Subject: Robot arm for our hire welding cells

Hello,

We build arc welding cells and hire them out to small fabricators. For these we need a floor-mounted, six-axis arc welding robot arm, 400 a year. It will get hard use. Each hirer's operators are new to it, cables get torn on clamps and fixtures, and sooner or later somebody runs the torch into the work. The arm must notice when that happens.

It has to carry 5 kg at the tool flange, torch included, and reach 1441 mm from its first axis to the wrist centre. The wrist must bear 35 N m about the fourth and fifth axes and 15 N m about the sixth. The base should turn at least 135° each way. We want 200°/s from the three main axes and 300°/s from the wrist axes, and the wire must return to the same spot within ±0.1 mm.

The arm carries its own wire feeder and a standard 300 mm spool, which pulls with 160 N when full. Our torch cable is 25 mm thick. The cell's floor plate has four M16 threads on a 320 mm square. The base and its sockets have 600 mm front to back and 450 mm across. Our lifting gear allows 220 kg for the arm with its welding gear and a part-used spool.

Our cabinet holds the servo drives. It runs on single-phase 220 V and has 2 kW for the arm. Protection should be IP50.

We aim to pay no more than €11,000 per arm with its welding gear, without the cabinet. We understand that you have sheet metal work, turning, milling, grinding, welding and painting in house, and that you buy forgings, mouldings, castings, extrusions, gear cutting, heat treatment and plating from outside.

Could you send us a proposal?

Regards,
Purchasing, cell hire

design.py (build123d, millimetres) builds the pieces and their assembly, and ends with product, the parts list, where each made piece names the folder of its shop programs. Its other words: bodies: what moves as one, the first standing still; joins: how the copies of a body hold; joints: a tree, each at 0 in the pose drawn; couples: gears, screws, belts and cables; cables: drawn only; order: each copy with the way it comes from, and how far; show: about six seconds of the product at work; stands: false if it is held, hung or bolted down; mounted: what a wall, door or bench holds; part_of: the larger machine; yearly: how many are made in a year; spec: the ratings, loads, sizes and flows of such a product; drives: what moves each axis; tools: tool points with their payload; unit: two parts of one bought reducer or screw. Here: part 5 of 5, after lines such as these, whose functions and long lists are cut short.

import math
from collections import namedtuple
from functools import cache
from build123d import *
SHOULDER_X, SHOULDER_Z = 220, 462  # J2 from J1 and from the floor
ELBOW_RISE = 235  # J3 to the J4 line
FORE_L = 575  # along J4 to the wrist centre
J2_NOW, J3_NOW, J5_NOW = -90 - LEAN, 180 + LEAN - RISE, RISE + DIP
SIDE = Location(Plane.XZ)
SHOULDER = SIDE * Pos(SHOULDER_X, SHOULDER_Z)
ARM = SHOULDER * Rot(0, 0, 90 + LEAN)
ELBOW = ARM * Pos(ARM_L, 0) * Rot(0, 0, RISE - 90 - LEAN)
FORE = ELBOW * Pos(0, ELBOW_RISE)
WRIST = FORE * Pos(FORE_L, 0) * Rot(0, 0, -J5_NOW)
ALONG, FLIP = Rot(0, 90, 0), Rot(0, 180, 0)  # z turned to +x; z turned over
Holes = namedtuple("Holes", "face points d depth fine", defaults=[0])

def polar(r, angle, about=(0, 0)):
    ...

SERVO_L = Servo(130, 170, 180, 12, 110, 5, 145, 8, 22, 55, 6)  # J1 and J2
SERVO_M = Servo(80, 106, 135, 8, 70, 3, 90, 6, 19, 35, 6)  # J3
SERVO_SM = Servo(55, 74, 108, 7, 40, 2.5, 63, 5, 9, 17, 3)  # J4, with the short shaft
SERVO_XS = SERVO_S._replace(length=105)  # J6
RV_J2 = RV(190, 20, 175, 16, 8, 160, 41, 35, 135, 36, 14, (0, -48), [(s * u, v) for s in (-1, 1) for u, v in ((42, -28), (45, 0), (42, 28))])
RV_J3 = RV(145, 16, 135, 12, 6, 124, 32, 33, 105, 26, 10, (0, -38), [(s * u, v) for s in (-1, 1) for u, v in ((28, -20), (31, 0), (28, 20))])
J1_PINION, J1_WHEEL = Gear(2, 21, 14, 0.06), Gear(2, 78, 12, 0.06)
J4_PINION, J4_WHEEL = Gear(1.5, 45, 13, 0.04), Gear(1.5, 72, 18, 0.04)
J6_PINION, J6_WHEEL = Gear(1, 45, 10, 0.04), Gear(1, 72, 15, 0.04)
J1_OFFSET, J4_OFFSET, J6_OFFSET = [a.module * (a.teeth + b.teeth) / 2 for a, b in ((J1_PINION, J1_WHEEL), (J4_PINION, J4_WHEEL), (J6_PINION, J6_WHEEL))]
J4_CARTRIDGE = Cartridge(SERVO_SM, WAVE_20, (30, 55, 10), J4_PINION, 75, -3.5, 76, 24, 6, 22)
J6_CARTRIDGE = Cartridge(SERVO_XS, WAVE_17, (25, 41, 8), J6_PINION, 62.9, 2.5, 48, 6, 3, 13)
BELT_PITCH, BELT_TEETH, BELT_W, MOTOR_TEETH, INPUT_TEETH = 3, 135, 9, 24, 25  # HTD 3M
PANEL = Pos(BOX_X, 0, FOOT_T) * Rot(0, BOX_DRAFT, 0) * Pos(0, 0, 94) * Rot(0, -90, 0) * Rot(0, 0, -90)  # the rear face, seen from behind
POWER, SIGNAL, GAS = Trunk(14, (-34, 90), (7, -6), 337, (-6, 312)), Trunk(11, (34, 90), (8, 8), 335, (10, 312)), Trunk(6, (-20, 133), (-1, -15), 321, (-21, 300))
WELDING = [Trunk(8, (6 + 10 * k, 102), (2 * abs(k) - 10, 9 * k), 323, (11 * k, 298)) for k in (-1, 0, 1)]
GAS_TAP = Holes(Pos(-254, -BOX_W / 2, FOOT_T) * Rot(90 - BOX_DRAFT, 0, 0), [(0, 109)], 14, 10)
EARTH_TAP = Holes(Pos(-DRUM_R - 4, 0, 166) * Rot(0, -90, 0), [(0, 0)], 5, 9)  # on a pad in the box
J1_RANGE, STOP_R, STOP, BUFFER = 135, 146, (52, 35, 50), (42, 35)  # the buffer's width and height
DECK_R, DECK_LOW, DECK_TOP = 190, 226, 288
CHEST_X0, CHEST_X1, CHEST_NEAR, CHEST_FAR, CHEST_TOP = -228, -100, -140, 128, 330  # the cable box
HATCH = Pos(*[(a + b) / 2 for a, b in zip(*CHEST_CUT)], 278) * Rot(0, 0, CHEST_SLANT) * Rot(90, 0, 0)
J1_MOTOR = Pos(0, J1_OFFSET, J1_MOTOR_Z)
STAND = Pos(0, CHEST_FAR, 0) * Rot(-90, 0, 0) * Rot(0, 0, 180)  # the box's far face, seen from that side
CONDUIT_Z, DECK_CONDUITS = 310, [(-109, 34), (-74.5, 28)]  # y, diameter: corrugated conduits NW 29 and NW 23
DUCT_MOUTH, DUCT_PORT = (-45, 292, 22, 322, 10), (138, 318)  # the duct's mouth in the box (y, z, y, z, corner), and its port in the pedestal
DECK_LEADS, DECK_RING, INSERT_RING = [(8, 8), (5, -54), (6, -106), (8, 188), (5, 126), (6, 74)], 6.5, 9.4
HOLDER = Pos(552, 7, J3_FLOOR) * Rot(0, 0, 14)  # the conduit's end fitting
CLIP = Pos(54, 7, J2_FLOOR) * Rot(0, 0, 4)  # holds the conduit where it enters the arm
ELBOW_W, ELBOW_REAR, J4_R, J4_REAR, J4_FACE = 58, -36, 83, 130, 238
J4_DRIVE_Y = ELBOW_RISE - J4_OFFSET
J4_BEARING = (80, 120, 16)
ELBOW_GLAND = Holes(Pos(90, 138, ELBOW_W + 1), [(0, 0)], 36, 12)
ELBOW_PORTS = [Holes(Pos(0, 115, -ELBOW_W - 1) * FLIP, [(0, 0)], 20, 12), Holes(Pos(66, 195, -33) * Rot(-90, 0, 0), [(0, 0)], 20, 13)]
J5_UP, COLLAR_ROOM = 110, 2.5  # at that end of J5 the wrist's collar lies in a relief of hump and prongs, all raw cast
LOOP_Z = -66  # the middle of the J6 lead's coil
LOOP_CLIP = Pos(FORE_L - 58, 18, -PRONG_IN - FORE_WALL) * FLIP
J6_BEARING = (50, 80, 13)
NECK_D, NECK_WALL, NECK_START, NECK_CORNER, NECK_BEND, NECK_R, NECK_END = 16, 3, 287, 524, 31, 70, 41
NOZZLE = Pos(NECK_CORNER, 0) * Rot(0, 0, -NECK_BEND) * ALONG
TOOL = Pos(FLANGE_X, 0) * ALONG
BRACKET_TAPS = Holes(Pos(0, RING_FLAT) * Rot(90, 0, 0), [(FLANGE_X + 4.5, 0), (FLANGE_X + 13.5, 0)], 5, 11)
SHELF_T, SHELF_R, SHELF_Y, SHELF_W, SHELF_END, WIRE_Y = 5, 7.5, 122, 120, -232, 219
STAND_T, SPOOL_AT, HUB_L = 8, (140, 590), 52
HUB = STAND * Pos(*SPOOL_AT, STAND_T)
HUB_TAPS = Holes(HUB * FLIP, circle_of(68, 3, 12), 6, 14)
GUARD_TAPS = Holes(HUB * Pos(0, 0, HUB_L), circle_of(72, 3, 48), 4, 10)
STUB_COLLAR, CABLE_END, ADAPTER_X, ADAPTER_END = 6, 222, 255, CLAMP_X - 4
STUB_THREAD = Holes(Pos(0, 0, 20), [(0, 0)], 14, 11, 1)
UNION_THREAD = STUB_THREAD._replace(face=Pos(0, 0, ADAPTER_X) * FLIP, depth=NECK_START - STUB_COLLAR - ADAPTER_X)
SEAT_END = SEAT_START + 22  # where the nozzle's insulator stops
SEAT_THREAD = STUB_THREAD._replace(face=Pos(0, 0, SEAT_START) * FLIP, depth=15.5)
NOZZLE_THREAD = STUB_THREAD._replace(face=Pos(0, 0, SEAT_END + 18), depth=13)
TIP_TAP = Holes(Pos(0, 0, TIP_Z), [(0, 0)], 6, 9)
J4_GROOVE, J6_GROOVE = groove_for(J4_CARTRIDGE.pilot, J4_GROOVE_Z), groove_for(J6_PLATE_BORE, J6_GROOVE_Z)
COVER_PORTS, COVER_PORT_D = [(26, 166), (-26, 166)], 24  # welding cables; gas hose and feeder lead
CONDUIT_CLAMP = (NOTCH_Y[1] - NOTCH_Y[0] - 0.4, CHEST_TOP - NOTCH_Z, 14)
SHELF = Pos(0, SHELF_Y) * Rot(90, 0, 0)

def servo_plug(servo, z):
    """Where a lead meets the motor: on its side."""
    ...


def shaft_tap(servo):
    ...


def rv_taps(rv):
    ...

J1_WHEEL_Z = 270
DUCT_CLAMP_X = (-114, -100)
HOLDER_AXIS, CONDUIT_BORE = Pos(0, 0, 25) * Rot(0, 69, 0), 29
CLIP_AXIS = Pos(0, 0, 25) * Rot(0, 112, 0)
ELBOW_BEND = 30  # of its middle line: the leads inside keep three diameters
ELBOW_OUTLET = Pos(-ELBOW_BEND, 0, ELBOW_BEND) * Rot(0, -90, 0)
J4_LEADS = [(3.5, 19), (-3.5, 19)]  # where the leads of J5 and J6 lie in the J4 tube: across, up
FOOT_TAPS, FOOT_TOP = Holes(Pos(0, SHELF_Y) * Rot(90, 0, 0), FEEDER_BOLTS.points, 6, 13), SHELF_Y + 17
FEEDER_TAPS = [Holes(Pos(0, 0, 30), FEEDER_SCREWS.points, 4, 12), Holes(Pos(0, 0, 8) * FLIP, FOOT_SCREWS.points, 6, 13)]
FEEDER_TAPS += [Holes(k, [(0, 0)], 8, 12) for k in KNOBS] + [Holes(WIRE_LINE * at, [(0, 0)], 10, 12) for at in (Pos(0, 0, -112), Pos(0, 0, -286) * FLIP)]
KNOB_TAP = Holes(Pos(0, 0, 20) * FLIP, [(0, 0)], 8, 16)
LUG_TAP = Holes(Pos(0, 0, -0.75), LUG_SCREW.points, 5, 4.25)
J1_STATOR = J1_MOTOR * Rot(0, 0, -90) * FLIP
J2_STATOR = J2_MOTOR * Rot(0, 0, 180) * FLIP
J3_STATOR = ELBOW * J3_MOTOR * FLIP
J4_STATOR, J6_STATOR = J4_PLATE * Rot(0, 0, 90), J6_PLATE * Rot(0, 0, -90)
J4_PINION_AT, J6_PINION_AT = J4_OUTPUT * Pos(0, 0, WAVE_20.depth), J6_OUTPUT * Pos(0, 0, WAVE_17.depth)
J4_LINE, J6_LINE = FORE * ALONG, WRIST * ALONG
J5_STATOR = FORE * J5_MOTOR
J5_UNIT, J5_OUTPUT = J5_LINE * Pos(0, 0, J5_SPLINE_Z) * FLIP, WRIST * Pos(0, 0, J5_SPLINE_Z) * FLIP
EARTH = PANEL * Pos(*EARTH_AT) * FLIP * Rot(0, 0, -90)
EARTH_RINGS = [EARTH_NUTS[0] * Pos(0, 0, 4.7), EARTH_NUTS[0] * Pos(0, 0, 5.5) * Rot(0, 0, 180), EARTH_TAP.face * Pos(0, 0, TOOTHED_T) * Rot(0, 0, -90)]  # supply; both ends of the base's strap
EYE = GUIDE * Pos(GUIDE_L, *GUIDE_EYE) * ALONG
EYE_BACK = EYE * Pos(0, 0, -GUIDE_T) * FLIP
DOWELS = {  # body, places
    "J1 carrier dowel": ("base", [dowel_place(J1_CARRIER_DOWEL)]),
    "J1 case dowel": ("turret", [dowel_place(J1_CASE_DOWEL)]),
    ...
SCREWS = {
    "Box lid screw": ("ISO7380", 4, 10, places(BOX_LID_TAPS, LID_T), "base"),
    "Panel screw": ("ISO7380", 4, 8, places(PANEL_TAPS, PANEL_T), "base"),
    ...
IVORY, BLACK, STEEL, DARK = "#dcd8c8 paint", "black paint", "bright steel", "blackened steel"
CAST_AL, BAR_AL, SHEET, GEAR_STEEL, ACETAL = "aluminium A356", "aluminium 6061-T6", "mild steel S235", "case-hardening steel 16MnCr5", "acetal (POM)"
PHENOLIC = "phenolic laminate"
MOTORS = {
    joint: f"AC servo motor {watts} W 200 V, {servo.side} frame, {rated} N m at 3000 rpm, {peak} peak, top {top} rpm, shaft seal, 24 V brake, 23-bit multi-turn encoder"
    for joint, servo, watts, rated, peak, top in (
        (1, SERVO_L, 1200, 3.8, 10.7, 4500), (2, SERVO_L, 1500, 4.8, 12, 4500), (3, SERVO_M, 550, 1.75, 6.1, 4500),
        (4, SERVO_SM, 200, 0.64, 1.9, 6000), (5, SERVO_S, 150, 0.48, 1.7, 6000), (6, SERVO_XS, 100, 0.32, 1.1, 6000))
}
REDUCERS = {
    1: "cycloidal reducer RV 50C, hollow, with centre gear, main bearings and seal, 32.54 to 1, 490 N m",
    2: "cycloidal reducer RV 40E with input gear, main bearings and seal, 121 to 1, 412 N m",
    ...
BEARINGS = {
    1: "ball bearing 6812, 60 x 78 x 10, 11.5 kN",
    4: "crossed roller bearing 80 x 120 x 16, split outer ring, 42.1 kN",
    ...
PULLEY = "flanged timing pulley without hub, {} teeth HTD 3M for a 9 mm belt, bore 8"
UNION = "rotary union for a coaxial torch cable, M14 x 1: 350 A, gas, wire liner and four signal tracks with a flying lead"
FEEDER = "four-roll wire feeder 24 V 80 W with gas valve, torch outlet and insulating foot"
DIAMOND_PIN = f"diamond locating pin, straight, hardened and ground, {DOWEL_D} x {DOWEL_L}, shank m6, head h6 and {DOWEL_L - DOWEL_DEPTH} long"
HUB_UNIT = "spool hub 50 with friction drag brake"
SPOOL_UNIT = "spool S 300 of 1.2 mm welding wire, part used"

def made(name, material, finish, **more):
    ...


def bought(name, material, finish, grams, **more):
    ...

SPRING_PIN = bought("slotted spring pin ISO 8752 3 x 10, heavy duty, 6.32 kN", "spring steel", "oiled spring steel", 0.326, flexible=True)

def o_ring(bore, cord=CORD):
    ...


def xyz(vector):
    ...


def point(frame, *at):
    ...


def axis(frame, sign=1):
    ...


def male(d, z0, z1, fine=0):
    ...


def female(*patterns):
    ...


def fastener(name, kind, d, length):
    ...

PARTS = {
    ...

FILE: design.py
    "J1 pinion": ("J1 motor", 1, made("J1 pinion", GEAR_STEEL, STEEL)),
    "Duct clamp": ("turret", 1, bought("split cable clamp insert 67 x 30 for six cables", "rubber", "black rubber", 28)),
    "Conduit clamp": ("turret", 1, made("Conduit clamp", ACETAL, "black plastic")),
    "Turret lid": ("turret", 1, made("Turret lid", SHEET, IVORY)),
    "Turret hatch": ("turret", 1, made("Turret hatch", SHEET, IVORY)),
    "J2 case": ("turret", 1, bought(REDUCERS[2], "alloy steel", DARK, 3300)),
    "J2 carrier": ("lower arm", 1, bought(REDUCERS[2], "alloy steel", STEEL, 5500, threads=female(rv_taps(RV_J2)))),
    "J2 input gear": ("J2 motor", 1, bought(REDUCERS[2], "alloy steel", STEEL, 500)),
    "J2 stator": ("turret", 1, bought(MOTORS[2], "steel", BLACK, 4100)),
    "J2 brake": ("turret", 1, bought(MOTORS[2], "steel", BLACK, 1300)),
    "J2 encoder": ("turret", 1, bought(MOTORS[2], "steel", "black plastic", 400)),
    "J2 rotor": ("J2 motor", 1, bought(MOTORS[2], "steel", STEEL, 1700, threads=female(shaft_tap(SERVO_L)))),
    "Spool stand": ("turret", 1, made("Spool stand", SHEET, BLACK)),
    "Guide arm": ("turret", 1, made("Guide arm", SHEET, BLACK)),
    "Eye bush": ("turret", 1, bought("flanged insulating bush 12.2 x 16, nylon", "PA6", "black plastic", 2)),
    "Eye washer": ("turret", 1, {"bought": "NYLON M12", "finish": "black plastic"}),
    "Wire fitting": ("turret", 1, bought("quick coupling for a wire conduit, M12", "brass", "nickel", 45, threads=male(12, 0, -26))),
    "Wire fitting nut": ("turret", 1, bought("ISO4035 M12", "steel", STEEL, 9)),
    "Hub spindle": ("turret", 1, bought(HUB_UNIT, "steel", BLACK, 600, threads=female(HUB_TAPS._replace(face=FLIP), GUARD_TAPS._replace(face=Pos(0, 0, HUB_L))))),
    "Hub drum": ("spool", 1, bought(HUB_UNIT, "PA6", "black plastic", 200, threads=male(50, HUB_L + 115.9, HUB_L + 102))),
    "Hub nut": ("spool", 1, bought("fluted spool nut M50 x 3", "PA6", "black plastic", 12, threads=female(Holes(Pos(0, 0, 8), [(0, 0)], 50, 8)))),
    "Spool guard": ("turret", 1, made("Spool guard", SHEET, BLACK)),
    "Spool": ("spool", 1, bought(SPOOL_UNIT, "PS", "white plastic", 750)),
    "Wire coil": ("spool", 1, bought(SPOOL_UNIT, "steel", "copper", 4500)),
    "Lower arm": ("lower arm", 1, made("Lower arm", CAST_AL, IVORY)),
    "Conduit holder": ("lower arm", 1, bought("end fitting with foot for corrugated conduit NW 29", "PA6", "black plastic", 35)),
    "Conduit clip": ("lower arm", 1, bought("clip with foot for corrugated conduit NW 29", "PA6", "black plastic", 8)),
    "J2 washer": ("lower arm", 6, {"bought": "ISO7089 M14", "finish": IVORY}),
    "J3 washer": ("lower arm", 6, {"bought": "ISO7089 M10", "finish": IVORY}),
    "J3 carrier": ("lower arm", 1, bought(REDUCERS[3], "alloy steel", STEEL, 2750, threads=female(rv_taps(RV_J3)))),
    "J3 case": ("elbow", 1, bought(REDUCERS[3], "alloy steel", DARK, 1700)),
    "J3 input gear": ("J3 motor", 1, bought(REDUCERS[3], "alloy steel", STEEL, 250)),
    "J3 stator": ("elbow", 1, bought(MOTORS[3], "steel", BLACK, 1650)),
    "J3 brake": ("elbow", 1, bought(MOTORS[3], "steel", BLACK, 650)),
    "J3 encoder": ("elbow", 1, bought(MOTORS[3], "steel", "black plastic", 200)),
    "J3 rotor": ("J3 motor", 1, bought(MOTORS[3], "steel", STEEL, 650, threads=female(shaft_tap(SERVO_M)))),
    "Elbow housing": ("elbow", 1, made("Elbow housing", CAST_AL, IVORY)),
    "Conduit elbow": ("elbow", 1, bought("swept swivel elbow M36 x 1.5 for corrugated conduit NW 29", "PA6", "black plastic", 32, threads=male(ELBOW_GLAND.d, 0, -8))),
    "Lead clamp": ("elbow", 2, bought("split cable clamp insert for a 20 mm hole", "rubber", "black rubber", 2)),
    "Elbow cover": ("elbow", 1, made("Elbow cover", "aluminium 5052-H32", IVORY)),
    "Grommet": ("elbow", 2, bought("rubber grommet for a 24 mm hole, 4 mm wall", "rubber", "black rubber", 2)),
    "J4 stator": ("elbow", 1, bought(MOTORS[4], "steel", BLACK, 700)),
    "J4 brake": ("elbow", 1, bought(MOTORS[4], "steel", BLACK, 380)),
    "J4 encoder": ("elbow", 1, bought(MOTORS[4], "steel", "black plastic", 90)),
    "J4 rotor": ("J4 motor", 1, bought(MOTORS[4], "steel", STEEL, 230, threads=female(shaft_tap(SERVO_SM)))),
    "J4 motor plate": ("elbow", 1, made("J4 motor plate", BAR_AL, "aluminium")),
    "J4 adapter": ("elbow", 1, made("J4 adapter", "steel C45", STEEL)),
    "J4 adapter ring": ("elbow", 1, o_ring(int(J4_GROOVE[0]))),
    "J4 case": ("elbow", 1, bought(REDUCERS[4], "cast iron", DARK, 130)),
    "J4 output": ("J4 pinion", 1, bought(REDUCERS[4], "alloy steel", STEEL, 56)),
    "J4 wave generator": ("J4 motor", 1, bought(REDUCERS[4], "bearing steel", STEEL, 84)),
    "J4 end washer": ("J4 motor", 1, bought("wide washer 3.2 x 12 x 1", "steel", "zinc steel", 0.8)),
    "J4 cup washer": ("J4 pinion", 1, made("J4 cup washer", SHEET, STEEL)),
    "J4 pinion outer ring": ("elbow", 1, bought(BEARINGS["J4 pinion"], "bearing steel", STEEL, 70)),
    "J4 pinion inner ring": ("J4 pinion", 1, bought(BEARINGS["J4 pinion"], "bearing steel", STEEL, 50)),
    "J4 lash gear": ("J4 pinion", 1, made("J4 lash gear", GEAR_STEEL, STEEL)),
    "J4 lash spring": ("J4 pinion", J4_CARTRIDGE.springs, made("Lash spring", "spring steel", STEEL)),
    "J4 lash pin": ("J4 pinion", 1, SPRING_PIN),
    "J4 lash washer": ("J4 pinion", 1, bought("wide washer ISO 7093, 5.3 x 15 x 1.2", "steel", "zinc steel", 1.5)),
    "J4 pinion": ("J4 pinion", 1, made("J4 pinion", GEAR_STEEL, STEEL)),
    "J4 outer ring": ("elbow", 1, bought(BEARINGS[4], "bearing steel", STEEL, 380)),
    "J4 inner ring": ("forearm", 1, bought(BEARINGS[4], "bearing steel", STEEL, 300)),
    "J4 gear": ("forearm", 1, made("J4 gear", GEAR_STEEL, STEEL)),
    "J4 bearing ring": ("elbow", 1, made("J4 bearing ring", BAR_AL, "aluminium")),
    "J4 seal": ("elbow", 1, bought("rotary shaft seal 90 x 110 x 12, type A, nbr", "rubber", "black rubber", 70)),
    "J4 seat ring": ("elbow", 1, o_ring(J4_BEARING[1])),
    "J4 seal sleeve": ("forearm", 1, made("J4 seal sleeve", "bearing steel 100Cr6", STEEL)),
    "J4 guard tube": ("elbow", 1, made("J4 guard tube", BAR_AL, IVORY)),
    "Lead guide": ("elbow", 2, bought("split cable guide insert for a 50 mm bore", "PA6", "black plastic", 11)),
    "J4 tube seal": ("forearm", 1, bought("rotary shaft seal 55 x 80 x 8, type A, nbr", "rubber", "black rubber", 44)),
    "Feeder shelf": ("elbow", 1, made("Feeder shelf", "aluminium 5052-H32", BLACK)),
    "Feeder foot": ("elbow", 1, bought(FEEDER, "PA6-GF30", "black plastic", 180, threads=female(FOOT_TAPS))),
    "Feeder frame": ("elbow", 1, bought(FEEDER, "aluminium", "aluminium", 1150, threads=female(*FEEDER_TAPS))),
    "Feeder motor": ("elbow", 1, bought(FEEDER, "steel", BLACK, 1800)),
    "Feeder guard": ("elbow", 1, bought(FEEDER, "PA6", "black plastic", 70)),
    "Feeder stem": ("elbow", 2, bought(FEEDER, "steel", STEEL, 38, threads=male(8, 0, -10) + male(8, 20, 33))),
    "Feeder knob": ("elbow", 2, bought(FEEDER, "PA6", "black plastic", 16, threads=female(KNOB_TAP))),
    "Feeder inlet": ("elbow", 1, bought(FEEDER, "brass", "nickel", 110, threads=male(10, -290, -276))),
    "Feeder outlet": ("elbow", 1, bought(FEEDER, "brass", "brass", 230, threads=male(10, -112, -122))),
    "Cable boot": ("elbow", 1, bought(FEEDER, "PA6", "black plastic", 25)),
    "Forearm": ("forearm", 1, made("Forearm", CAST_AL, IVORY)),
    "J5 motor plate": ("forearm", 1, made("J5 motor plate", SHEET, "zinc steel")),
    "J5 stator": ("forearm", 1, bought(MOTORS[5], "steel", BLACK, 390)),
    "J5 brake": ("forearm", 1, bought(MOTORS[5], "steel", BLACK, 200)),
    "J5 encoder": ("forearm", 1, bought(MOTORS[5], "steel", "black plastic", 70)),
    "J5 rotor": ("J5 motor", 1, bought(MOTORS[5], "steel", STEEL, 120)),
    "J5 motor pulley": ("J5 motor", 1, bought(PULLEY.format(MOTOR_TEETH), "aluminium", "aluminium", 11)),
    "J5 input pulley": ("J5 input", 1, bought(PULLEY.format(INPUT_TEETH), "aluminium", "aluminium", 11)),
    "J5 belt": ("forearm", 1, bought("timing belt round-tooth 3 mm, 9 wide, endless, 405 long, 135 teeth", "rubber", "black rubber", 8, flexible=True)),
    "J5 case": ("forearm", 1, bought(REDUCERS[5], "cast iron", DARK, 130)),
    "J5 wave generator": ("J5 input", 1, bought(REDUCERS[5], "bearing steel", STEEL, 84)),
    "J5 input shaft": ("J5 input", 1, made("J5 input shaft", "steel C45", STEEL)),
    "J5 input cap": ("forearm", 1, made("J5 input cap", BAR_AL, "aluminium")),
    "J5 input outer ring": ("forearm", 1, bought(BEARINGS["J5 input"], "bearing steel", STEEL, 4)),
    "J5 input inner ring": ("J5 input", 1, bought(BEARINGS["J5 input"], "bearing steel", STEEL, 3)),
    "J5 pilot outer ring": ("wrist", 1, bought(BEARINGS["J5 pilot"], "bearing steel", STEEL, 1)),
    "J5 pilot inner ring": ("J5 input", 1, bought(BEARINGS["J5 pilot"], "bearing steel", STEEL, 1)),
    "J5 sleeve": ("forearm", 1, made("J5 sleeve", "steel C45", STEEL)),
    "J5 near outer ring": ("wrist", 1, bought(BEARINGS["J5 near"], "bearing steel", STEEL, 43)),
    "J5 near inner ring": ("forearm", 1, bought(BEARINGS["J5 near"], "bearing steel", STEEL, 40)),
    "J5 outer ring": ("forearm", 1, bought(BEARINGS[5], "bearing steel", STEEL, 17)),
    "J5 bearing ring": ("forearm", 1, made("J5 bearing ring", SHEET, "zinc steel")),
    "Loop clip": ("forearm", 1, bought("cable saddle on a post, for a 6 mm lead", "PA6", "black plastic", 4)),
    "Belt cover": ("forearm", 1, made("Belt cover", BAR_AL, IVORY)),
    "Cable cover": ("forearm", 1, made("Cable cover", BAR_AL, IVORY)),
    "Wrist housing": ("wrist", 1, made("Wrist housing", CAST_AL, IVORY)),
    "J5 output": ("wrist", 1, bought(REDUCERS[5], "alloy steel", STEEL, 56)),
    "J5 cup washer": ("wrist", 1, made("J5 cup washer", SHEET, STEEL)),
    "J5 pilot bush": ("wrist", 1, made("J5 pilot bush", "steel C45", STEEL)),
    "J5 trunnion": ("wrist", 1, made("J5 trunnion", BAR_AL, "aluminium")),
    "Cable bush": ("wrist", 1, bought("split cable clamp insert for an 18 mm hole", "rubber", "black rubber", 2)),
    "J5 inner ring": ("wrist", 1, bought(BEARINGS[5], "bearing steel", STEEL, 16)),
    "Wrist cap": ("wrist", 1, made("Wrist cap", BAR_AL, IVORY)),
    "J6 stator": ("wrist", 1, bought(MOTORS[6], "steel", BLACK, 330)),
    "J6 brake": ("wrist", 1, bought(MOTORS[6], "steel", BLACK, 200)),
    "J6 encoder": ("wrist", 1, bought(MOTORS[6], "steel", "black plastic", 70)),
    "J6 rotor": ("J6 motor", 1, bought(MOTORS[6], "steel", STEEL, 100, threads=female(shaft_tap(SERVO_XS)))),
    "J6 motor plate": ("wrist", 1, made("J6 motor plate", BAR_AL, "aluminium")),
    "J6 adapter": ("wrist", 1, made("J6 adapter", "steel C45", STEEL)),
    "J6 adapter ring": ("wrist", 1, o_ring(int(J6_GROOVE[0]))),
    "J6 case": ("wrist", 1, bought(REDUCERS[6], "cast iron", DARK, 75)),
    "J6 output": ("J6 pinion", 1, bought(REDUCERS[6], "alloy steel", STEEL, 30)),
    "J6 wave generator": ("J6 motor", 1, bought(REDUCERS[6], "bearing steel", STEEL, 45)),
    "J6 end washer": ("J6 motor", 1, bought("wide washer 3.2 x 12 x 1", "steel", "zinc steel", 0.8)),
    "J6 cup washer": ("J6 pinion", 1, made("J6 cup washer", SHEET, STEEL)),
    "J6 pinion outer ring": ("wrist", 1, bought(BEARINGS["J6 pinion"], "bearing steel", STEEL, 28)),
    "J6 pinion inner ring": ("J6 pinion", 1, bought(BEARINGS["J6 pinion"], "bearing steel", STEEL, 22)),
    "J6 lash gear": ("J6 pinion", 1, made("J6 lash gear", GEAR_STEEL, STEEL)),
    "J6 lash spring": ("J6 pinion", J6_CARTRIDGE.springs, made("Lash spring", "spring steel", STEEL)),
    "J6 lash pin": ("J6 pinion", 1, SPRING_PIN),
    "J6 lash washer": ("J6 pinion", 1, bought("wide washer ISO 7093, 5.3 x 15 x 1.2", "steel", "zinc steel", 1.5)),
    "J6 pinion": ("J6 pinion", 1, made("J6 pinion", GEAR_STEEL, STEEL)),
    "J6 outer ring": ("wrist", 1, bought(BEARINGS[6], "bearing steel", STEEL, 157)),
    "J6 inner ring": ("flange", 1, bought(BEARINGS[6], "bearing steel", STEEL, 113)),
    "J6 gear": ("flange", 1, made("J6 gear", GEAR_STEEL, STEEL)),
    "J6 bearing ring": ("wrist", 1, made("J6 bearing ring", BAR_AL, "#1c1c1e anodised aluminium")),
    "J6 tube seal": ("wrist", 1, bought("rotary shaft seal 32 x 45 x 7, type A, nbr", "rubber", "black rubber", 11)),
    "J6 seal": ("wrist", 1, bought("rotary shaft seal 60 x 72 x 7, type A, nbr", "rubber", "black rubber", 18)),
    "J6 seat ring": ("wrist", 1, o_ring(J6_BEARING[1])),
    "Tool flange": ("flange", 1, made("Tool flange", "steel C45", "blackened steel")),
    "J6 guard tube": ("flange", 1, made("J6 guard tube", BAR_AL, "#1c1c1e anodised aluminium")),
    "Tube bush": ("flange", 1, bought("flanged rubber cable bush for a 28 mm bore", "rubber", "black rubber", 3)),
    "Tool dowel": ("flange", 1, bought("ISO2338 4x10", "steel", STEEL, 1)),
    "Torch ring": ("flange", 1, made("Torch ring", BAR_AL, "aluminium")),
    "Torch sleeve": ("flange", 1, made("Torch sleeve", PHENOLIC, "black plastic")),
    "Torch bracket": ("flange", 1, made("Torch bracket", BAR_AL, "aluminium")),
    "Torch clamp": ("flange", 1, made("Torch clamp", BAR_AL, "aluminium")),
    "Torch adapter": ("flange", 1, made("Torch adapter", "brass C360", "brass", threads=female(UNION_THREAD))),
    "Union housing": ("union", 1, bought(UNION, "brass", "brass", 55)),
    "Union spindle": ("flange", 1, bought(UNION, "brass", "brass", 55, threads=male(UNION_THREAD.d, ADAPTER_X, ADAPTER_X + 10, UNION_THREAD.fine))),
    "Neck stub": ("flange", 2, made("Neck stub", "brass C360", "brass", threads=male(STUB_THREAD.d, 20, STUB_COLLAR + 1, STUB_THREAD.fine))),
    "Torch handle": ("flange", 1, made("Torch handle", PHENOLIC, "black plastic")),
    "Torch neck": ("flange", 1, made("Torch neck", "copper", "copper")),
    "Neck sleeve": ("flange", 1, bought("silicone shrink sleeve for a 16 mm torch neck, 200 C, 2 kV", "silicone", "black rubber", 5)),
    "Collision switch": ("flange", 1, bought("inertial shock switch for a torch, with clamp ring, trips at 20 g, 24 V 1 A, normally closed", "aluminium", "grey paint", 45)),
    "Neck lug": ("flange", 1, bought("brass clamp lug for a 16 mm torch neck", "brass", "brass", 40, threads=female(LUG_TAP))),
    "Nozzle seat": ("flange", 1, made("Nozzle seat", "brass C360", "brass", threads=male(NOZZLE_THREAD.d, SEAT_END + 18, SEAT_END + 3, NOZZLE_THREAD.fine) + female(SEAT_THREAD, TIP_TAP))),
    "Nozzle insulator": ("flange", 1, bought("gas nozzle insulator, mica laminate for 500 C, with a brass insert M14 x 1", "mica", "black plastic", 7, threads=female(NOZZLE_THREAD))),
    "Contact tip": ("flange", 1, bought("contact tip M6 x 28 for 1.2 mm wire", "copper", "copper", 10, threads=male(6, 0, -7))),
    "Nozzle": ("flange", 1, made("Nozzle", "copper", "chrome")),
}
PARTS.update({name: (body, len(spots), fastener(name, kind, d, length)) for name, (kind, d, length, spots, body) in SCREWS.items()})

PARTS.update({name: (body, len(spots), bought(DIAMOND_PIN, "alloy steel", STEEL, 3)) for name, (body, spots) in DOWELS.items()})


def each(*names):
    return [f"{name}-{k + 1}" for name in names for k in range(PARTS[name][1])]


def motor(joint):
    return [f"{joint} {part}" for part in ("stator", "brake", "encoder", "rotor")]


def put(names, frame=None, sign=1, travel=60):
    """A step of the assembly: what is named comes in against the frame's z."""
    copies = [names] if names[0] == "@" else each(*[names] if isinstance(names, str) else names)
    return {"put": copies} if frame is None else {"put": copies, "from": axis(frame, sign), "travel": travel}


def singly(name, frames):
    return [{"put": [copy], "from": axis(frame), "travel": 15} for copy, frame in zip(each(name), frames)]


def drive_in(*names):
    """Steps for screws: those that point the same way go in together."""
    steps = {}
    for name in names:
        for copy, spot in zip(each(name), SCREWS[name][3]):
            steps.setdefault((name, *[round(v, 3) for v in axis(spot)]), {"put": [], "from": axis(spot), "travel": SCREWS[name][2] + 3})["put"].append(copy)
    return list(steps.values())


def group(name, *steps):
    return {"group": name, "steps": [s for step in steps for s in (step if isinstance(step, list) else [step])]}


def press_in(name):
    return singly(name, DOWELS[name][1])


def reducer(joint, frame, sign, *gears):
    """An RV unit with the O-ring on its body."""
    return group(f"{joint} reducer", put([f"{joint} {part}" for part in ("case", "carrier", *gears)]), put(f"{joint} case ring", frame, -sign))


def cartridge(joint, line, ring_from, before, after):
    """Motor and wave generator go in last, through the circular spline into the cup; before, after: the spline's screws."""
    def named(*parts):
        return [f"{joint} {part}" for part in parts]

    return [
        group(f"{joint} scissor gear", put(named("pinion")), put(named("lash pin"), line), put(named("lash spring"), line), put(named("lash gear"), line), put(named("lash washer"), line), drive_in(*named("lash screw"))),
        group(f"{joint} input", put(motor(joint)), put(named("motor plate"), line), drive_in(*named("motor screw")), put(named("wave generator"), line), put(named("end washer"), line), drive_in(*named("end screw"))),
        group(
            f"{joint} drive", put(named("adapter")), put(named("pinion outer ring", "pinion inner ring"), line, -1), put(f"@{joint} scissor gear", line), put(named("output"), line, -1), put(named("cup washer"), line, -1),
            drive_in(*named("pinion screw")), put(named("case"), line, -1), drive_in(*named(*before)), put(f"@{joint} input", line, -1), drive_in(*named(*after)), put(named("adapter ring"), line, ring_from, 150))]


def earth_step(frame, *copies):
    return {"put": list(copies), "from": axis(frame), "travel": 20}


def hinge(name, on, moves, frame, sign=1, span=None, **more):
    return {"name": name, "type": "hinge", "on": on, "moves": moves, "at": point(frame), "axis": axis(frame, sign), **({"range": span} if span else {}), **more}


def lead(d, finish, *stations, bend=3.2):
    """A cable through stations (body, frame, x, y, z), its corners rounded to bend times its diameter."""
    spots = [(frame * Pos(*at)).position for _, frame, *at in stations]
    ways = [(b - a).normalized() for a, b in zip(spots, spots[1:])]
    through = [[stations[0][0], xyz(spots[0]), xyz(ways[0])]]
    for station, spot, before, after in zip(stations[1:], spots[1:], ways, ways[1:]):
        reach = bend * d * math.tan(math.radians(before.get_angle(after)) / 2)
        ends = [(spot - before * reach, before), (spot + after * reach, after)] if reach > d / 4 else [(spot, (before + after).normalized())]
        through += [[station[0], xyz(p), xyz(way)] for p, way in ends]
    return {"d": d, "finish": finish, "through": through + [[stations[-1][0], xyz(spots[-1]), xyz(ways[-1])]]}


def hose(d, finish, *stations, ends=()):
    """A cable that curves freely through stations (body, frame, x, y, z); ends: two frames along whose z it starts and stops."""
    spots = [(frame * Pos(*at)).position for _, frame, *at in stations]
    curve = Edge.make_spline(spots, tangents=[frame.z_axis.direction for frame in ends] or None)
    return {"d": d, "finish": finish, "through": [[s[0], xyz(p), xyz(curve.tangent_at(p))] for s, p in zip(stations, spots)]}


def on(body, frame, *points):
    return [(body, frame, *p) for p in points]


def spliced(*runs):
    """One cable, of the first run's size, along runs that follow each other."""
    stations = [station for run in runs for station in run["through"]]
    return {**runs[0], "through": stations[:1] + [b for a, b in zip(stations, stations[1:]) if math.dist(a[1], b[1]) > 2]}


def beside(run, d, finish, end):
    """A cable that keeps its place beside a run's middle line, up to the station end."""
    _, frame, *at = end
    offset, before, through = (frame * Pos(*at)).position - Vector(run["through"][-1][1]), Vector(run["through"][-1][2]), []
    for body, spot, way in run["through"][::-1]:
        after = Vector(way)
        offset, before = offset - (before + after) * (offset.dot(after) / (1 + before.dot(after))), after
        through.insert(0, [body, xyz(Vector(spot) + offset), way])
    return {"d": d, "finish": finish, "through": through}


def spiral(d, bodies, frame, start, end):
    """A service loop: a flat coil from start to end, each (radius, angle), that winds and unwinds between two bodies."""
    (r0, a0), (r1, a1), count = start, end, round(abs(end[1] - start[1]) / 45)
    turn, through = math.radians(a1 - a0), []
    for k in range(count + 1):
        r, spot = r0 + (r1 - r0) * k / count, frame * Rot(0, 0, a0 + (a1 - a0) * k / count)
        way = (spot * Pos(r1 - r0, r * turn)).position - spot.position
        through.append([bodies[2 * k > count], point(spot, r, 0), xyz(way.normalized())])
    return {"d": d, "finish": RUBBER, "through": through}


WORLD, RUBBER, GREY, RED = Location(), "black rubber", "grey rubber", "red rubber"
DUCT = SIDE * Pos(*DUCT_PORT)
PLUGS = (0.464, 0.7, 0.91)  # along a large motor: power, brake, encoder
GLAND = ELBOW * ELBOW_GLAND.face


def up_j1(trunk, *start):
    """From the connector box, through its clamp, under the deck, up the J1 tube and through the clamp in the turret's duct."""
    (side, low), (x, y) = trunk.base, trunk.tube
    way = [(u, v, low) for u, v in (*start, (-205, side), (-150, side), (-80, y), (x, y))]
    return on("base", WORLD, *way, (x, y, 175)) + on("turret", WORLD, (x, y, trunk.top), (-88, *trunk.turret), (DUCT_CLAMP_X[0] - 6, *trunk.turret))


def in_conduit(middle, d, finish, source, *tail, bend=3.05):
    """A lead from the stations of source round the turret's box, along a conduit's middle line, and on through the stations of tail."""
    run = beside(middle, d, finish, tail[0])
    x, y, z = run["through"][0][1]
    return spliced(lead(d, finish, *source, *on("turret", WORLD, (x, source[-1][3], z), (x, y, z))), run, lead(d, finish, *tail, bend=bend))


def plug_of(body, stator, servo, share):
    return on(body, stator * servo_plug(servo, -share * servo.length), (0, 0, 42), (0, 0, 14))


# Conduits: turret to arm, along the deck to J1 and J2, and arm to elbow. Their corrugations are left smooth
ARM_MOUTH, DECK_MOUTH = [(CHEST_X1 - CONDUIT_CLAMP[2], y, CONDUIT_Z) for y, _ in DECK_CONDUITS]
ARM_CONDUIT = hose(34, "black plastic", *on("turret", WORLD, ARM_MOUTH, (-96, -109.5, 310), (-45, -119, 310), (37, -145, 309), (113, -167, 331)), *on("lower arm", ARM, (-63, 73, 179), (-22, 25, 174)), *on("lower arm", ARM * CLIP * CLIP_AXIS, (0, 0, -8), (0, 0, 12)))
DECK_CONDUIT = hose(28, "black plastic", *on("turret", WORLD, DECK_MOUTH, (-96, -75, 310), (-17, -87, 310), (61, -119, 305), (115, -101, 312), (138, -50, 318), (138, -30, 318)), ends=(ALONG, DUCT * FLIP))
ELBOW_CONDUIT = hose(
    34, "black plastic", *on("lower arm", ARM * HOLDER * HOLDER_AXIS, (0, 0, 0)), *on("lower arm", ARM, (621, 40, 139)), *on("elbow", ELBOW, (-39, 68, 140), (-18, 110, 122), (16, 129, 100)),
    *on("elbow", GLAND * ELBOW_OUTLET, (0, 0, 0)), ends=(ARM * HOLDER * HOLDER_AXIS, GLAND * ELBOW_OUTLET * FLIP))
ARM_RUN = spliced(
    lead(11, RUBBER, *on("turret", WORLD, (-182, -48, CONDUIT_Z), (-182, -63, CONDUIT_Z), (-130, *ARM_MOUTH[1:]), ARM_MOUTH)), ARM_CONDUIT,
    lead(24, RUBBER, *on("lower arm", ARM * CLIP * CLIP_AXIS, (0, 0, 12)), *on("lower arm", ARM, (112, 14, 116), (220, 20, 104), (440, 4, 96)), *on("lower arm", ARM * HOLDER * HOLDER_AXIS, (0, 0, -58), (0, 0, 0))),
    ELBOW_CONDUIT, spiral(0, ["elbow"] * 2, GLAND * Pos(-ELBOW_BEND, 0) * Rot(90, 0, 0), (ELBOW_BEND, 90), (ELBOW_BEND, 0)))
DECK_RUN = spliced(lead(10, RUBBER, *on("turret", WORLD, (-152, -38, CONDUIT_Z), (-152, *DECK_MOUTH[1:]), DECK_MOUTH)), DECK_CONDUIT)
POWER_WAY, SIGNAL_WAY, GAS_WAY = up_j1(POWER, (-263, -54), (-245, -54)), up_j1(SIGNAL, (-263, 60), (-245, 60)), up_j1(GAS, (-254, -99), (-254, -20)) + on("turret", WORLD, (-135, GAS.turret[0], DECK_TOP + 5), (-158, GAS.turret[0], DECK_TOP + 5))
POWER_END, SIGNAL_END = POWER_WAY[-1:], SIGNAL_WAY[-1:]
ARM_RING = 9.3  # eight leads lie on this circle in the arm's conduits, and two inside it


def deck_lead(k):
    """Through the pedestal to a plug of the J2 motor, or of the J1 motor."""
    (d, angle), share = DECK_LEADS[k], PLUGS[k % 3]
    u, v = polar(INSERT_RING, angle)
    through = on("turret", DUCT, (*polar(DECK_RING, angle), 30), (u, v, -40))
    if k < 3:
        on_to = on("turret", DUCT, (u, v, 2 * v - 112)) + on("turret", WORLD, (SHOULDER_X, 38 + share * SERVO_L.length, 294 + v)) + plug_of("turret", J2_STATOR, SERVO_L, share)
    else:
        on_to = on("turret", DUCT, (u, v, -J1_OFFSET - 2)) + on("turret", WORLD, (DUCT_PORT[0] + u, J1_OFFSET + 2, 385)) + plug_of("turret", J1_STATOR, SERVO_L, share)
    return in_conduit(DECK_RUN, d, RUBBER, SIGNAL_END if k % 3 == 2 else POWER_END, *through, *on_to, bend=(28 if k < 3 else 25) / d)


def arm_lead(d, finish, source, place, turn, *way, then=()):
    """Through the arm into the elbow housing. place: radius and angle in the conduit's elbow; turn: how far below it the lead turns away."""
    x, y = polar(*place)
    return in_conduit(ARM_RUN, d, finish, source, *on("elbow", GLAND, (x, y, 0), (x, y, -turn)), *on("elbow", ELBOW, *way), *then)


def welding_lead(k, angle, turn, way):
    """From its socket to the feeder's outlet, where the three end side by side."""
    trunk, x, (z, y) = WELDING[k], -66.5 - 8 * k, polar(4.8, 90 + 120 * k, COVER_PORTS[0])
    source = up_j1(trunk, (-263, trunk.base[0])) + on("turret", WORLD, (-145, trunk.turret[0], DECK_TOP + 6))
    return arm_lead(trunk.d, RUBBER, source, (ARM_RING, angle), turn, way, (-22, y, z), (x, y, z), (x, WIRE_Y, 17))


def wrist_lead(side, angle, turn, way, *then):
    """Under the J4 motor and out of its bay, through the J4 tube beside the torch cable, round a coil in the forearm's root, and into its hump."""
    port, (across, up) = ELBOW_PORTS[1].face.position, J4_LEADS[side > 0]
    x, coil, start = port.X - 3.2 * side, J4_LINE * Pos(0, 0, 266 - 4 * side), 37 - across
    rising = [(x, 113, port.Z - 2), (x, 170, port.Z), (x, ELBOW_RISE + up, port.Z), (92 - 2 * side, ELBOW_RISE + up, -across)]
    return spliced(
        arm_lead(6, RUBBER, POWER_END, (ARM_RING, angle), turn, way, *rising, then=on("elbow", coil, (across, up, 0), (-start, up, 0), (-start, 0, 0))),
        spiral(6, ("elbow", "forearm"), coil, (start, 180), (63, 790 + 7 * side)), lead(6, RUBBER, *on("forearm", coil, (-7 * side, 64, 20)), *on("forearm", FORE, (330, 62, 7 * side)), *then, bend=3.05))


J6_COIL = FORE * Pos(FORE_L, 0, LOOP_Z)

# Supplies, all from the cabinet: six servo drives (200 V three-phase) and six brake outputs (24 V, 0.3 to 0.9 A) come in at the power
# socket. J1 and J2 (8 A rated, 20 A for a second) and the earth have its 23 A poles and 1.5 mm2 cores, four in an 8 mm lead; J3 (4 / 13 A)
# has doubled 13 A poles and 0.75 mm2; J4 to J6 (2 / 6 A) have single poles and 0.34 mm2, and the brakes 0.25. The earth goes to the stud
# beside the socket, by a strap to the base, and on to each motor's frame. Six encoder lines (5 V, 0.2 A on a pair of 0.25 mm2, RS-485 on one of 0.08), the
# feeder (24 V, 4 A) and the collision switch (24 V input, through the torch cable and its union) come in at the signal socket; welding current
# (300 A at 35 % duty, on three cables of 16 mm2) at the welding socket, with its return from the work straight to the source. The battery board
# holds the encoders' turn counts at 3.6 V, through a third pair of 0.08 mm2 in each line; the six are spliced to its lead behind the signal
# socket. The stop buttons on cabinet and pendant open a two-channel safety relay, which cuts the drives and
# lets all brakes fall. A knock on the torch opens the collision switch, and a slow push trips the drives' torque watch. Fuses and overload
# guards are in the cabinet.
# The harness is one piece from the sockets to the motors' plugs, whose pins are set in their shells once it is drawn in. Power and signal
# cores each share a jacket up the J1 tube; it ends in the turret's box, and they go on in a sleeve for each lead. The leads fill half of a conduit.
# The wire's hose from the guide arm to the feeder is hung when the cell is set up, and left out
CABLES = [
    lead(POWER.d, RUBBER, *POWER_WAY),  # motor power and brakes
    lead(SIGNAL.d, GREY, *SIGNAL_WAY),  # encoders, feeder, switch
    lead(3, RED, *on("base", WORLD, (-264, 38, 140), (-240, 38, 140), (-240, 62, 98), (-263, 62, 98))),  # battery board to the signal socket
    lead(3, "green rubber", *on("base", EARTH_RINGS[0], (12, 0, 2), (27, 0, 2), (27, 0, 29)), *on("base", PANEL, (68, -18, -34), (68, -18, -15))),  # earth
    lead(3, "green rubber", *on("base", EARTH_RINGS[1], (12, 0, 2), (32, 0, 2), (32, 0, 45)), *on("base", EARTH_RINGS[2], (45, 0, 2), (12, 0, 2))),  # strap to the base
    ARM_CONDUIT, DECK_CONDUIT, ELBOW_CONDUIT,
    *[deck_lead(k) for k in range(len(DECK_LEADS))],  # power, brake and encoder of J2 and J1
    welding_lead(0, 52, 21, (84, 181, 28)), welding_lead(1, 0, 31, (27, 165, 43)), welding_lead(2, -52, 32, (2, 162, 44)),
    arm_lead(7, RUBBER, POWER_END, (ARM_RING, -101), 11, (68, 113, 11), (3.2, 115, 0), (3.2, 115, -40 - PLUGS[0] * SERVO_M.length), then=plug_of("elbow", J3_STATOR, SERVO_M, PLUGS[0])),  # J3 power and brake
    arm_lead(5, RUBBER, SIGNAL_END, (2.6, -90), 12, (39, 115, 13), (-3.5, 115, 10), (-3.5, 115, -40 - PLUGS[2] * SERVO_M.length), then=plug_of("elbow", J3_STATOR, SERVO_M, PLUGS[2])),  # J3 encoder
    arm_lead(6, RUBBER, POWER_END, (ARM_RING, 137), 20, (49, 137, 41), (30, J4_DRIVE_Y, 31), (9, J4_DRIVE_Y, 31)),  # J4 power, brake, encoder
    wrist_lead(1, 177, 21, (42, 102, 44), *on("forearm", J5_STATOR, (-46, 24, -50), (0, 23.5, -56), (0, 23.5, -98))),  # J5 power, brake, encoder
    wrist_lead(-1, -143, 9, (64, 106, 23), *on("forearm", J5_STATOR, (-50, 16, -66), (-20, 15, -72), (-20, 15, -126), (40, 8, -124)), *on("forearm", FORE * LOOP_CLIP, (22, 0, 19.5), (-6, 0, 19.5))),  # J6 power, brake, encoder
    # Between the clip and the trunnion's drum the J6 lead's cores lie side by side, in a band 20 wide that takes J5's turn like a clock's spring.
    spliced(lead(2, RUBBER, *on("forearm", FORE * LOOP_CLIP, (-6, 0, 19.5), (-12, 0, 19.5))), spiral(2, ("forearm", "wrist"), J6_COIL, (30, 100), (18.5, -960)), lead(2, RUBBER, *on("wrist", WRIST, (-8, 17.5, LOOP_Z), (0, 18, LOOP_Z), (0, 3, LOOP_Z)), bend=3.4)),
    lead(6, RUBBER, *on("wrist", WRIST, (0, 0, LOOP_Z), (0, 0, -23), (-3, J6_OFFSET - 6, -23)), bend=3.05),
    arm_lead(6, RED, GAS_WAY, (ARM_RING, 97), 10, (55, 182, 15), (56, 181, -14), (10, 170, -28), (-76, 170, -28), (-74, 206, -4)),  # gas to the feeder's outlet
    arm_lead(5, RUBBER, SIGNAL_END, (2.6, 90), 22, (79, 184, 43), (80, 181, -43), (10, 163, -31), (-58, 162, -28), (-66, 148, 26), (-126, 170, 47)),  # feeder motor and switch
    # The torch cable is 850 long; its slack for J5 lies in a bow between the prongs
    hose(25, RUBBER, *on("elbow", ELBOW, (-40, WIRE_Y, 0), (-20, WIRE_Y + 0.5, 0), (100, ELBOW_RISE - 4, 0), (200, ELBOW_RISE - 4, 0)), *on("forearm", FORE, (290, -4, 0), (360, -8, 0), (440, -8, 0), (510, 18, 0)), *on("wrist", WRIST, (10, 8, 0), (80, 2, 0), (122, 0, 0)), *on("union", WRIST, (200, 0, 0), (CABLE_END, 0, 0))),  # torch cable: wire, current, gas
    lead(4.5, STEEL, *on("flange", WRIST, (CABLE_END, 0, 0), (NECK_CORNER, 0, 0)), *on("flange", WRIST * NOZZLE, (0, 0, SEAT_END + 32)), bend=NECK_R / 4.5),  # the wire's liner, on to the tip
    hose(4, RUBBER, *on("flange", WRIST, (ADAPTER_X - 4, 11.5, 0), (264, 13.8, 0), (281, 16, 0), (296, 23, 0), (314, 27, 0), (345, 27, 0), (363, 26, 0))),  # the union's four cores, through the sleeve's slot to the switch's terminal box
    # From the switch's terminal box to the lug on the neck: the leads that sense the arc's voltage and a touch of the wire.
    hose(7, RUBBER, *on("flange", WRIST, (388, 24, -9), (412, 42, -14), (445, 40, -12), (464, 22, -8), (467, 11, -3))),
    hose(6, "black plastic", *on("flange", WRIST, (395, 27, 4), (420, 26, 12), (448, 15, 14), (474, 9, 7))),
]

FEEDER_PARTS = ["Feeder foot", "Feeder frame", "Feeder motor", "Feeder guard", "Feeder stem", "Feeder knob", "Feeder inlet", "Feeder outlet", "Cable boot"]
ORDER = group(
    "robot",
    group("J1 centre", put("J1 centre gear"), put(["J1 outer ring", "J1 inner ring"], WORLD)),
    group(
        "turret", put("Turret"), press_in("J1 case dowel"), put("J1 seal", WORLD, -1, 90), put("@J1 centre", WORLD, -1, 90), reducer("J1", WORLD, -1),
        put("@J1 reducer", WORLD, -1, 90), drive_in("J1 case screw"), put("J1 stop", WORLD, -1), drive_in("J1 stop screw", "Deck plug", "Chest plug")),
    group(
        "foot", put("Base"), press_in("J1 carrier dowel"), put("J1 buffer", WORLD), put("Harness clamp", PANEL, 1, 115),
        earth_step(EARTH_TAP.face, "Earth washer-3"), earth_step(EARTH_TAP.face, "Earth ring-3", "Earth sleeve-3"), drive_in("Base earth screw"), put("Box lid", WORLD), drive_in("Box lid screw"),
        put("J1 carrier ring", WORLD), put("@turret", WORLD), drive_in("J1 carrier screw"), put("J1 guard tube", WORLD, -1, 310), drive_in("J1 tube screw")),
    put("@foot"), put("Anchor washer", WORLD, 1, 20), put("Anchor bolt", WORLD, 1, 35), put("Gas fitting", GAS_TAP.face),
    group("J1 drive", put(motor("J1")), put("J1 pinion", WORLD, -1), drive_in("J1 set screw")),
    put("J1 motor ring", WORLD), put("@J1 drive", WORLD, 1, 80), drive_in("J1 motor screw", "J1 grease plug"),
    put("Conduit insert", SIDE, 1, 20), put("Lead insert", SIDE, -1, 20),
    press_in("J2 case dowel"), reducer("J2", SIDE, 1, "input gear"), put("@J2 reducer", SIDE, 1, 110), drive_in("J2 case screw"),
    put("J2 motor ring", SIDE, -1), put(motor("J2"), SIDE, -1, 110), drive_in("J2 motor screw", "J2 end screw", "J2 drain plug"),
    group("arm", put("Lower arm"), press_in("Hub dowel"), put(["J2 carrier ring", "J3 carrier ring"], SIDE, -1)), put("@arm", SIDE), singly("J2 washer", [SIDE] * 6), drive_in("J2 carrier screw"),
    reducer("J3", SIDE, 1, "input gear"),
    cartridge("J4", J4_LINE, 1, ["unit screw"], ["plate screw"]),
    group("J4 retainer", put("J4 bearing ring"), put("J4 seal", J4_LINE)),
    group(
        "elbow", put("Elbow housing"), press_in("J3 case dowel"), put("@J3 reducer", SIDE, 1, 110), drive_in("J3 case screw"),
        put("J3 motor ring", SIDE, -1), put(motor("J3"), SIDE, -1), drive_in("J3 motor screw", "J3 end screw", "J3 drain plug"),
        put("J4 gear", J4_LINE, 1, 100), put(["J4 outer ring", "J4 inner ring"], J4_LINE), put("J4 seat ring", J4_LINE), put("@J4 retainer", J4_LINE), drive_in("J4 ring screw"),
        put("@J4 drive", J4_LINE, -1, 220), drive_in("J4 drive screw", "Elbow top screw", "J4 grease plug", "J4 vent plug"), put("Conduit elbow", SIDE),
        singly("Lead clamp", [ELBOW * port.face for port in ELBOW_PORTS])),
    put("@elbow", SIDE, -1), singly("J3 washer", [SIDE] * 6), drive_in("J3 carrier screw", "Hub grease plug"), put(["Conduit holder", "Conduit clip"], SIDE), drive_in("Holder screw", "Clip screw"),
    put("J4 seal sleeve", J4_LINE), put("Forearm", J4_LINE), drive_in("J4 gear screw"), put("J4 tube seal", J4_LINE, -1),
    group("J4 tube", put("J4 guard tube"), singly("Lead guide", [J4_LINE * FLIP, J4_LINE])), put("@J4 tube", J4_LINE, -1, 125),
    cartridge("J6", J6_LINE, -1, [], ["unit screw"]),
    group("J6 spindle", put("J6 bearing ring"), put("J6 seal", J6_LINE), put(["J6 outer ring", "J6 inner ring"], J6_LINE, -1), put("Tool flange", J6_LINE), put("J6 gear", J6_LINE, -1), drive_in("J6 gear screw"), put("J6 seat ring", J6_LINE, -1)),
    group("wrist", put("Wrist housing"), put("J6 tube seal", J6_LINE, 1, 70), put("@J6 spindle", J6_LINE), drive_in("J6 ring screw"), put("@J6 drive", J6_LINE, -1, 200), drive_in("J6 drive screw", "J6 vent screw", "J6 grease plug", "J6 outlet plug"), put("Wrist cap", J6_LINE, -1), drive_in("Wrist cap screw"),
          put("J5 pilot bush", SIDE), put(["J5 pilot outer ring", "J5 pilot inner ring"], SIDE), put(["J5 near outer ring", "J5 near inner ring"], SIDE)),
    put("@wrist", J4_LINE, 1, 120), put("J5 sleeve", SIDE),
    group("J5 journal", put("J5 trunnion"), put(["J5 outer ring", "J5 inner ring"], SIDE, -1), put("Cable bush", SIDE, -1)), put("@J5 journal", SIDE, -1), drive_in("Trunnion screw"),
    put("J5 bearing ring", SIDE, -1), put("Loop clip", SIDE, -1), drive_in("J5 ring screw", "Loop clip screw"),
    put("J5 output", SIDE), put("J5 cup washer", SIDE), drive_in("J5 output screw"), put("J5 case", SIDE),
    group("J5 spindle", put("J5 input shaft"), put("J5 wave generator", SIDE, -1), put(["J5 input outer ring", "J5 input inner ring"], SIDE), put("J5 input cap", SIDE), put("J5 input pulley", SIDE)),
    put("@J5 spindle", SIDE), drive_in("J5 unit screw"),
    group("J5 drive", put(motor("J5")), put("J5 motor plate", SIDE), drive_in("J5 motor screw"), put("J5 motor pulley", SIDE)),
    put("@J5 drive", SIDE, 1, 140), {"put": ["J5 belt-1"], "in_place": "wound"}, drive_in("J5 plate screw"),
    put("Belt cover", SIDE), drive_in("Belt cover screw"), put("Cable cover", SIDE, -1), drive_in("Cable cover screw"),
    put("Elbow cover", J4_LINE, -1), drive_in("Elbow cover screw"), put("Grommet", J4_LINE, -1, 20),
    put("Duct clamp", ALONG, -1, 20), put("Conduit clamp", WORLD), put("Turret lid", WORLD, 1, 20), drive_in("Turret lid screw"), put("Turret hatch", HATCH), drive_in("Hatch screw"),
    group("panel", put("Connector panel"), put(["Power socket", "Welding socket", "Signal socket"], PANEL), drive_in("Socket screw", "Power socket screw"), put("Standoff", PANEL, -1), put("Battery board", PANEL, -1), drive_in("Board screw"),
          earth_step(PANEL, "Earth washer-1"), drive_in("Earth screw"), earth_step(EARTH, "Earth washer-2"), earth_step(EARTH, "Earth nut-1"),
          earth_step(EARTH, "Earth ring-1", "Earth sleeve-1"), earth_step(EARTH, "Earth ring-2", "Earth sleeve-2"), earth_step(EARTH, "Earth nut-2")),
    put("@panel", PANEL), drive_in("Panel screw"),
    group("stand", put("Spool stand"), put("Guide arm", STAND), put("Eye bush", EYE), put("Wire fitting", EYE), put("Eye washer", EYE_BACK), put("Wire fitting nut", EYE_BACK),
          put(["Hub spindle", "Hub drum"], STAND), drive_in("Hub screw", "Hub flange screw"), put("Spool guard", STAND, 1, 130), drive_in("Guard screw")),
    put("@stand", STAND), drive_in("Stand screw"), put(["Spool", "Wire coil"], STAND, 1, 130), put("Hub nut", STAND),
    group("feeder", put(FEEDER_PARTS), drive_in("Feeder screw", "Feeder foot screw"), put("Feeder shelf", ELBOW * SHELF), drive_in("Feeder bolt")),
    put("@feeder", J4_LINE, -1), drive_in("Shelf screw"),
    put("J6 guard tube", J6_LINE, 1, 100), put("Tube bush", J6_LINE, -1, 15), put("Tool dowel", J6_LINE), put("Torch ring", J6_LINE), drive_in("Torch ring screw"), put("Torch sleeve", J6_LINE), put("Torch bracket", WRIST * BRACKET_TAPS.face), drive_in("Bracket screw"),
    group("neck", put("Torch neck"), singly("Neck stub", [J6_LINE * FLIP, WRIST * NOZZLE]), {"put": each("Neck sleeve"), "along": "Torch neck-1"}, put("Nozzle seat", WRIST * NOZZLE)),
    group("nozzle", put("Nozzle insulator"), put("Nozzle", WRIST * NOZZLE)),
    group(
        "torch", put("@neck"), put("Neck lug", J6_LINE, -1, 220), drive_in("Lug screw"), put("Torch handle", J6_LINE, -1, 190), put("Collision switch", J6_LINE, -1, 150),
        put("Torch clamp", J6_LINE, -1, 100), put("Torch adapter", J6_LINE, -1), put(["Union housing", "Union spindle"], J6_LINE, -1), put("Contact tip", WRIST * NOZZLE), put("@nozzle", WRIST * NOZZLE, 1, 90)),
    put("@torch", J6_LINE, 1, 100), drive_in("Clamp foot screw", "Clamp set screw", "Clamp screw"),
)["steps"]

BODIES = {}
for name, (body, _, _) in PARTS.items():
    BODIES.setdefault(body, []).extend(each(name))

product = {
    "name": "Six-axis hollow-wrist arc welding robot, 5 kg, 1441 mm",
    "yearly": 400,
    "pieces": {name: entry for name, (_, _, entry) in PARTS.items()},
    "bodies": BODIES,
    "joins": [[a if "-" in a else f"{a}-1", f"{b}-1", how] for a, b, how in (
        ("J1 buffer-1", "Base", "glue"), ("J1 buffer-2", "Base", "glue"), ("Harness clamp", "Base", "press"), ("Duct clamp", "Turret", "press"), ("Lead clamp-1", "Elbow housing", "press"), ("Lead clamp-2", "Elbow housing", "press"), ("Guide arm", "Spool stand", "weld"),
        ("J1 seal", "Turret", "press"), ("J4 seal", "J4 bearing ring", "press"), ("J4 tube seal", "J4 gear", "press"), ("J6 seal", "J6 bearing ring", "press"), ("J6 tube seal", "Wrist housing", "press"),
        ("J1 carrier dowel", "Base", "press"), ("J1 case dowel", "Turret", "press"), ("J2 case dowel", "Turret", "press"), ("Hub dowel-1", "Lower arm", "press"), ("Hub dowel-2", "Lower arm", "press"), ("J3 case dowel", "Elbow housing", "press"),
        ("Conduit insert", "Turret", "press"), ("Lead insert", "Turret", "press"), ("Neck sleeve", "Torch neck", "press"), ("Nozzle", "Nozzle insulator", "press"),
        ("J4 guard tube", "Elbow housing", "press"), ("J6 guard tube", "Tool flange", "press"), ("Tube bush", "J6 guard tube", "press"), ("J1 inner ring", "J1 centre gear", "press"), ("J5 inner ring", "J5 trunnion", "press"), ("Tool dowel", "Tool flange", "press"),
        ("J5 motor pulley", "J5 rotor", "press"), ("J5 input pulley", "J5 input shaft", "press"), ("J5 wave generator", "J5 input shaft", "press"), ("J4 wave generator", "J4 rotor", "press"), ("J6 wave generator", "J6 rotor", "press"),
        *[(f"{joint} {a}", f"{joint} {b}", "press") for joint in ("J4", "J6") for a, b in (("pinion outer ring", "adapter"), ("pinion inner ring", "pinion"), ("lash pin", "pinion"))],
        ("J5 near outer ring", "Wrist housing", "press"), ("J5 pilot bush", "Wrist housing", "press"), ("J5 input inner ring", "J5 input shaft", "press"),
        ("Cable bush", "J5 trunnion", "press"), ("Lead guide-1", "J4 guard tube", "press"), ("Lead guide-2", "J4 guard tube", "press"),
        ("Torch sleeve", "Torch ring", "glue"), ("Torch handle", "Torch neck", "glue"), ("Torch handle", "Torch clamp", "clamp"), ("Neck lug", "Torch neck", "clamp"), ("Collision switch", "Torch handle", "clamp"),
        ("Neck stub-1", "Torch neck", "solder"), ("Neck stub-2", "Torch neck", "solder"),  # silver solder, with a flame
    )],
    "joints": [
        hinge("J1", "base", "turret", Pos(0, 0, DECK_LOW), 1, [-J1_RANGE, J1_RANGE]),
        hinge("J2", "turret", "lower arm", SHOULDER, -1, [-145 - J2_NOW, 60 - J2_NOW]),
        hinge("J3", "lower arm", "elbow", ELBOW, -1, [30 - J3_NOW, 270 - J3_NOW]),
        hinge("J4", "elbow", "forearm", J4_LINE * Pos(0, 0, J4_FACE), 1, [-120, 120]),
        hinge("J5", "forearm", "wrist", WRIST, -1, [-J5_UP - J5_NOW, 140 - J5_NOW]),
        hinge("J6", "wrist", "flange", WRIST * TOOL, 1, [-360, 360]),
        hinge("J1 centre gear", "turret", "J1 centre gear", Pos(0, 0, J1_WHEEL_Z)),
        hinge("J1 motor", "turret", "J1 motor", J1_MOTOR),
        hinge("J2 motor", "turret", "J2 motor", J2_STATOR, -1),
        hinge("J3 motor", "elbow", "J3 motor", J3_STATOR, -1),
        hinge("J4 pinion", "elbow", "J4 pinion", J4_PINION_AT),
        hinge("J4 motor", "elbow", "J4 motor", J4_STATOR),
        hinge("J5 input", "forearm", "J5 input", J5_UNIT),
        hinge("J5 motor", "forearm", "J5 motor", J5_STATOR, -1),
        hinge("J6 pinion", "wrist", "J6 pinion", J6_PINION_AT),
        hinge("J6 motor", "wrist", "J6 motor", J6_STATOR),
        hinge("spool", "turret", "spool", HUB, holds_by=["Hub spindle-1", "Hub drum-1"]),
        hinge("union", "flange", "union", J6_LINE * Pos(0, 0, CABLE_END + 15), holds_by=["Union spindle-1", "Union housing-1"]),
    ],
    "couples": [
        {"follows": "J1 centre gear", "drive": "J1", "ratio": -32.54, "between": ["J1 centre gear-1", "J1 carrier-1"], "unit": True},
        {"follows": "J1 motor", "drive": "J1 centre gear", "ratio": -J1_WHEEL.teeth / J1_PINION.teeth, "between": ["J1 pinion-1", "J1 centre gear-1"]},
        {"follows": "J2 motor", "drive": "J2", "ratio": 121, "between": ["J2 input gear-1", "J2 carrier-1"], "unit": True},
        {"follows": "J3 motor", "drive": "J3", "ratio": -121, "between": ["J3 input gear-1", "J3 carrier-1"], "unit": True},
        {"follows": "J4 pinion", "drive": "J4", "ratio": -J4_WHEEL.teeth / J4_PINION.teeth, "between": ["J4 pinion-1", "J4 gear-1"]},
        {"follows": "J4 motor", "drive": "J4 pinion", "ratio": -50, "between": ["J4 wave generator-1", "J4 output-1"], "unit": True},
        {"follows": "J5 input", "drive": "J5", "ratio": -100, "between": ["J5 wave generator-1", "J5 output-1"], "unit": True},
        {"follows": "J5 motor", "drive": "J5 input", "between": ["J5 motor pulley-1", "J5 input pulley-1"], "belt": "J5 belt-1"},
        {"follows": "J6 pinion", "drive": "J6", "ratio": -J6_WHEEL.teeth / J6_PINION.teeth, "between": ["J6 pinion-1", "J6 gear-1"]},
        {"follows": "J6 motor", "drive": "J6 pinion", "ratio": -50, "between": ["J6 wave generator-1", "J6 output-1"], "unit": True},
    ],
    "drives": [
        {"joint": joint, "by": [f"{joint} stator-1", f"{joint} rotor-1"], "rated": rated, "peak": peak, "speed": speed, "brake": True}
        for joint, rated, peak, speed in (("J1", 390, 1100, 222), ("J2", 412, 1029, 222), ("J3", 167, 412, 222), ("J4", 40, 89, 337.5), ("J5", 40, 82, 337.5), ("J6", 17, 46, 337.5))
    ],
    "tools": [{"on": "Tool flange-1", "at": point(WRIST * TOOL), "payload_kg": 5}],
    "cables": CABLES,
    "order": ORDER,
    "show": [
        {"move": {"J1": -75, "J2": 35, "J3": 5, "J5": 25, "J6": -30}, "seconds": 1.3},
        {"move": {"J1": -45, "J2": 52, "J3": 8, "J4": -20, "J5": 10}, "seconds": 0.7},
        *[{"move": {"J1": -45 + 12 * k, "J4": -20 + 8 * k, "J5": 10 + 4 * (k % 2), "J6": -30 + 12 * k}, "seconds": 0.45, "steady": True} for k in range(1, 6)],
        {"move": {"J1": 80, "J2": 20, "J3": -15, "J4": 70, "J5": -30, "J6": 150}, "seconds": 1},
        {"move": {"J1": 0, "J2": 0, "J3": 0, "J4": 0, "J5": 0, "J6": 0}, "seconds": 1},
    ],
    "stands": False,
    "mounted": each("Base"),
    "part_of": "arc welding cell",  # its floor plate takes the anchor screws
    "spec": {
        "grams": 185000, "volts": 220, "watts": 2000, "ip": 50,
        "loads": [
            *[{"joint": joint, "newton_metres": torque} for joint, torque in (("J4", 35), ("J5", 35), ("J6", 15))],
            {"on": "Hub drum-1", "newtons": 160, "way": [0, 0, -1], "at": point(HUB, 0, 0, HUB_L + 57)},
        ],
        "flows": [{"of": "argon", "bar": 0.1, "in": point(WRIST, CABLE_END + 2, 0, 0), "out": point(WRIST * NOZZLE, 0, 0, SEAT_END + 76)}],
    },
}
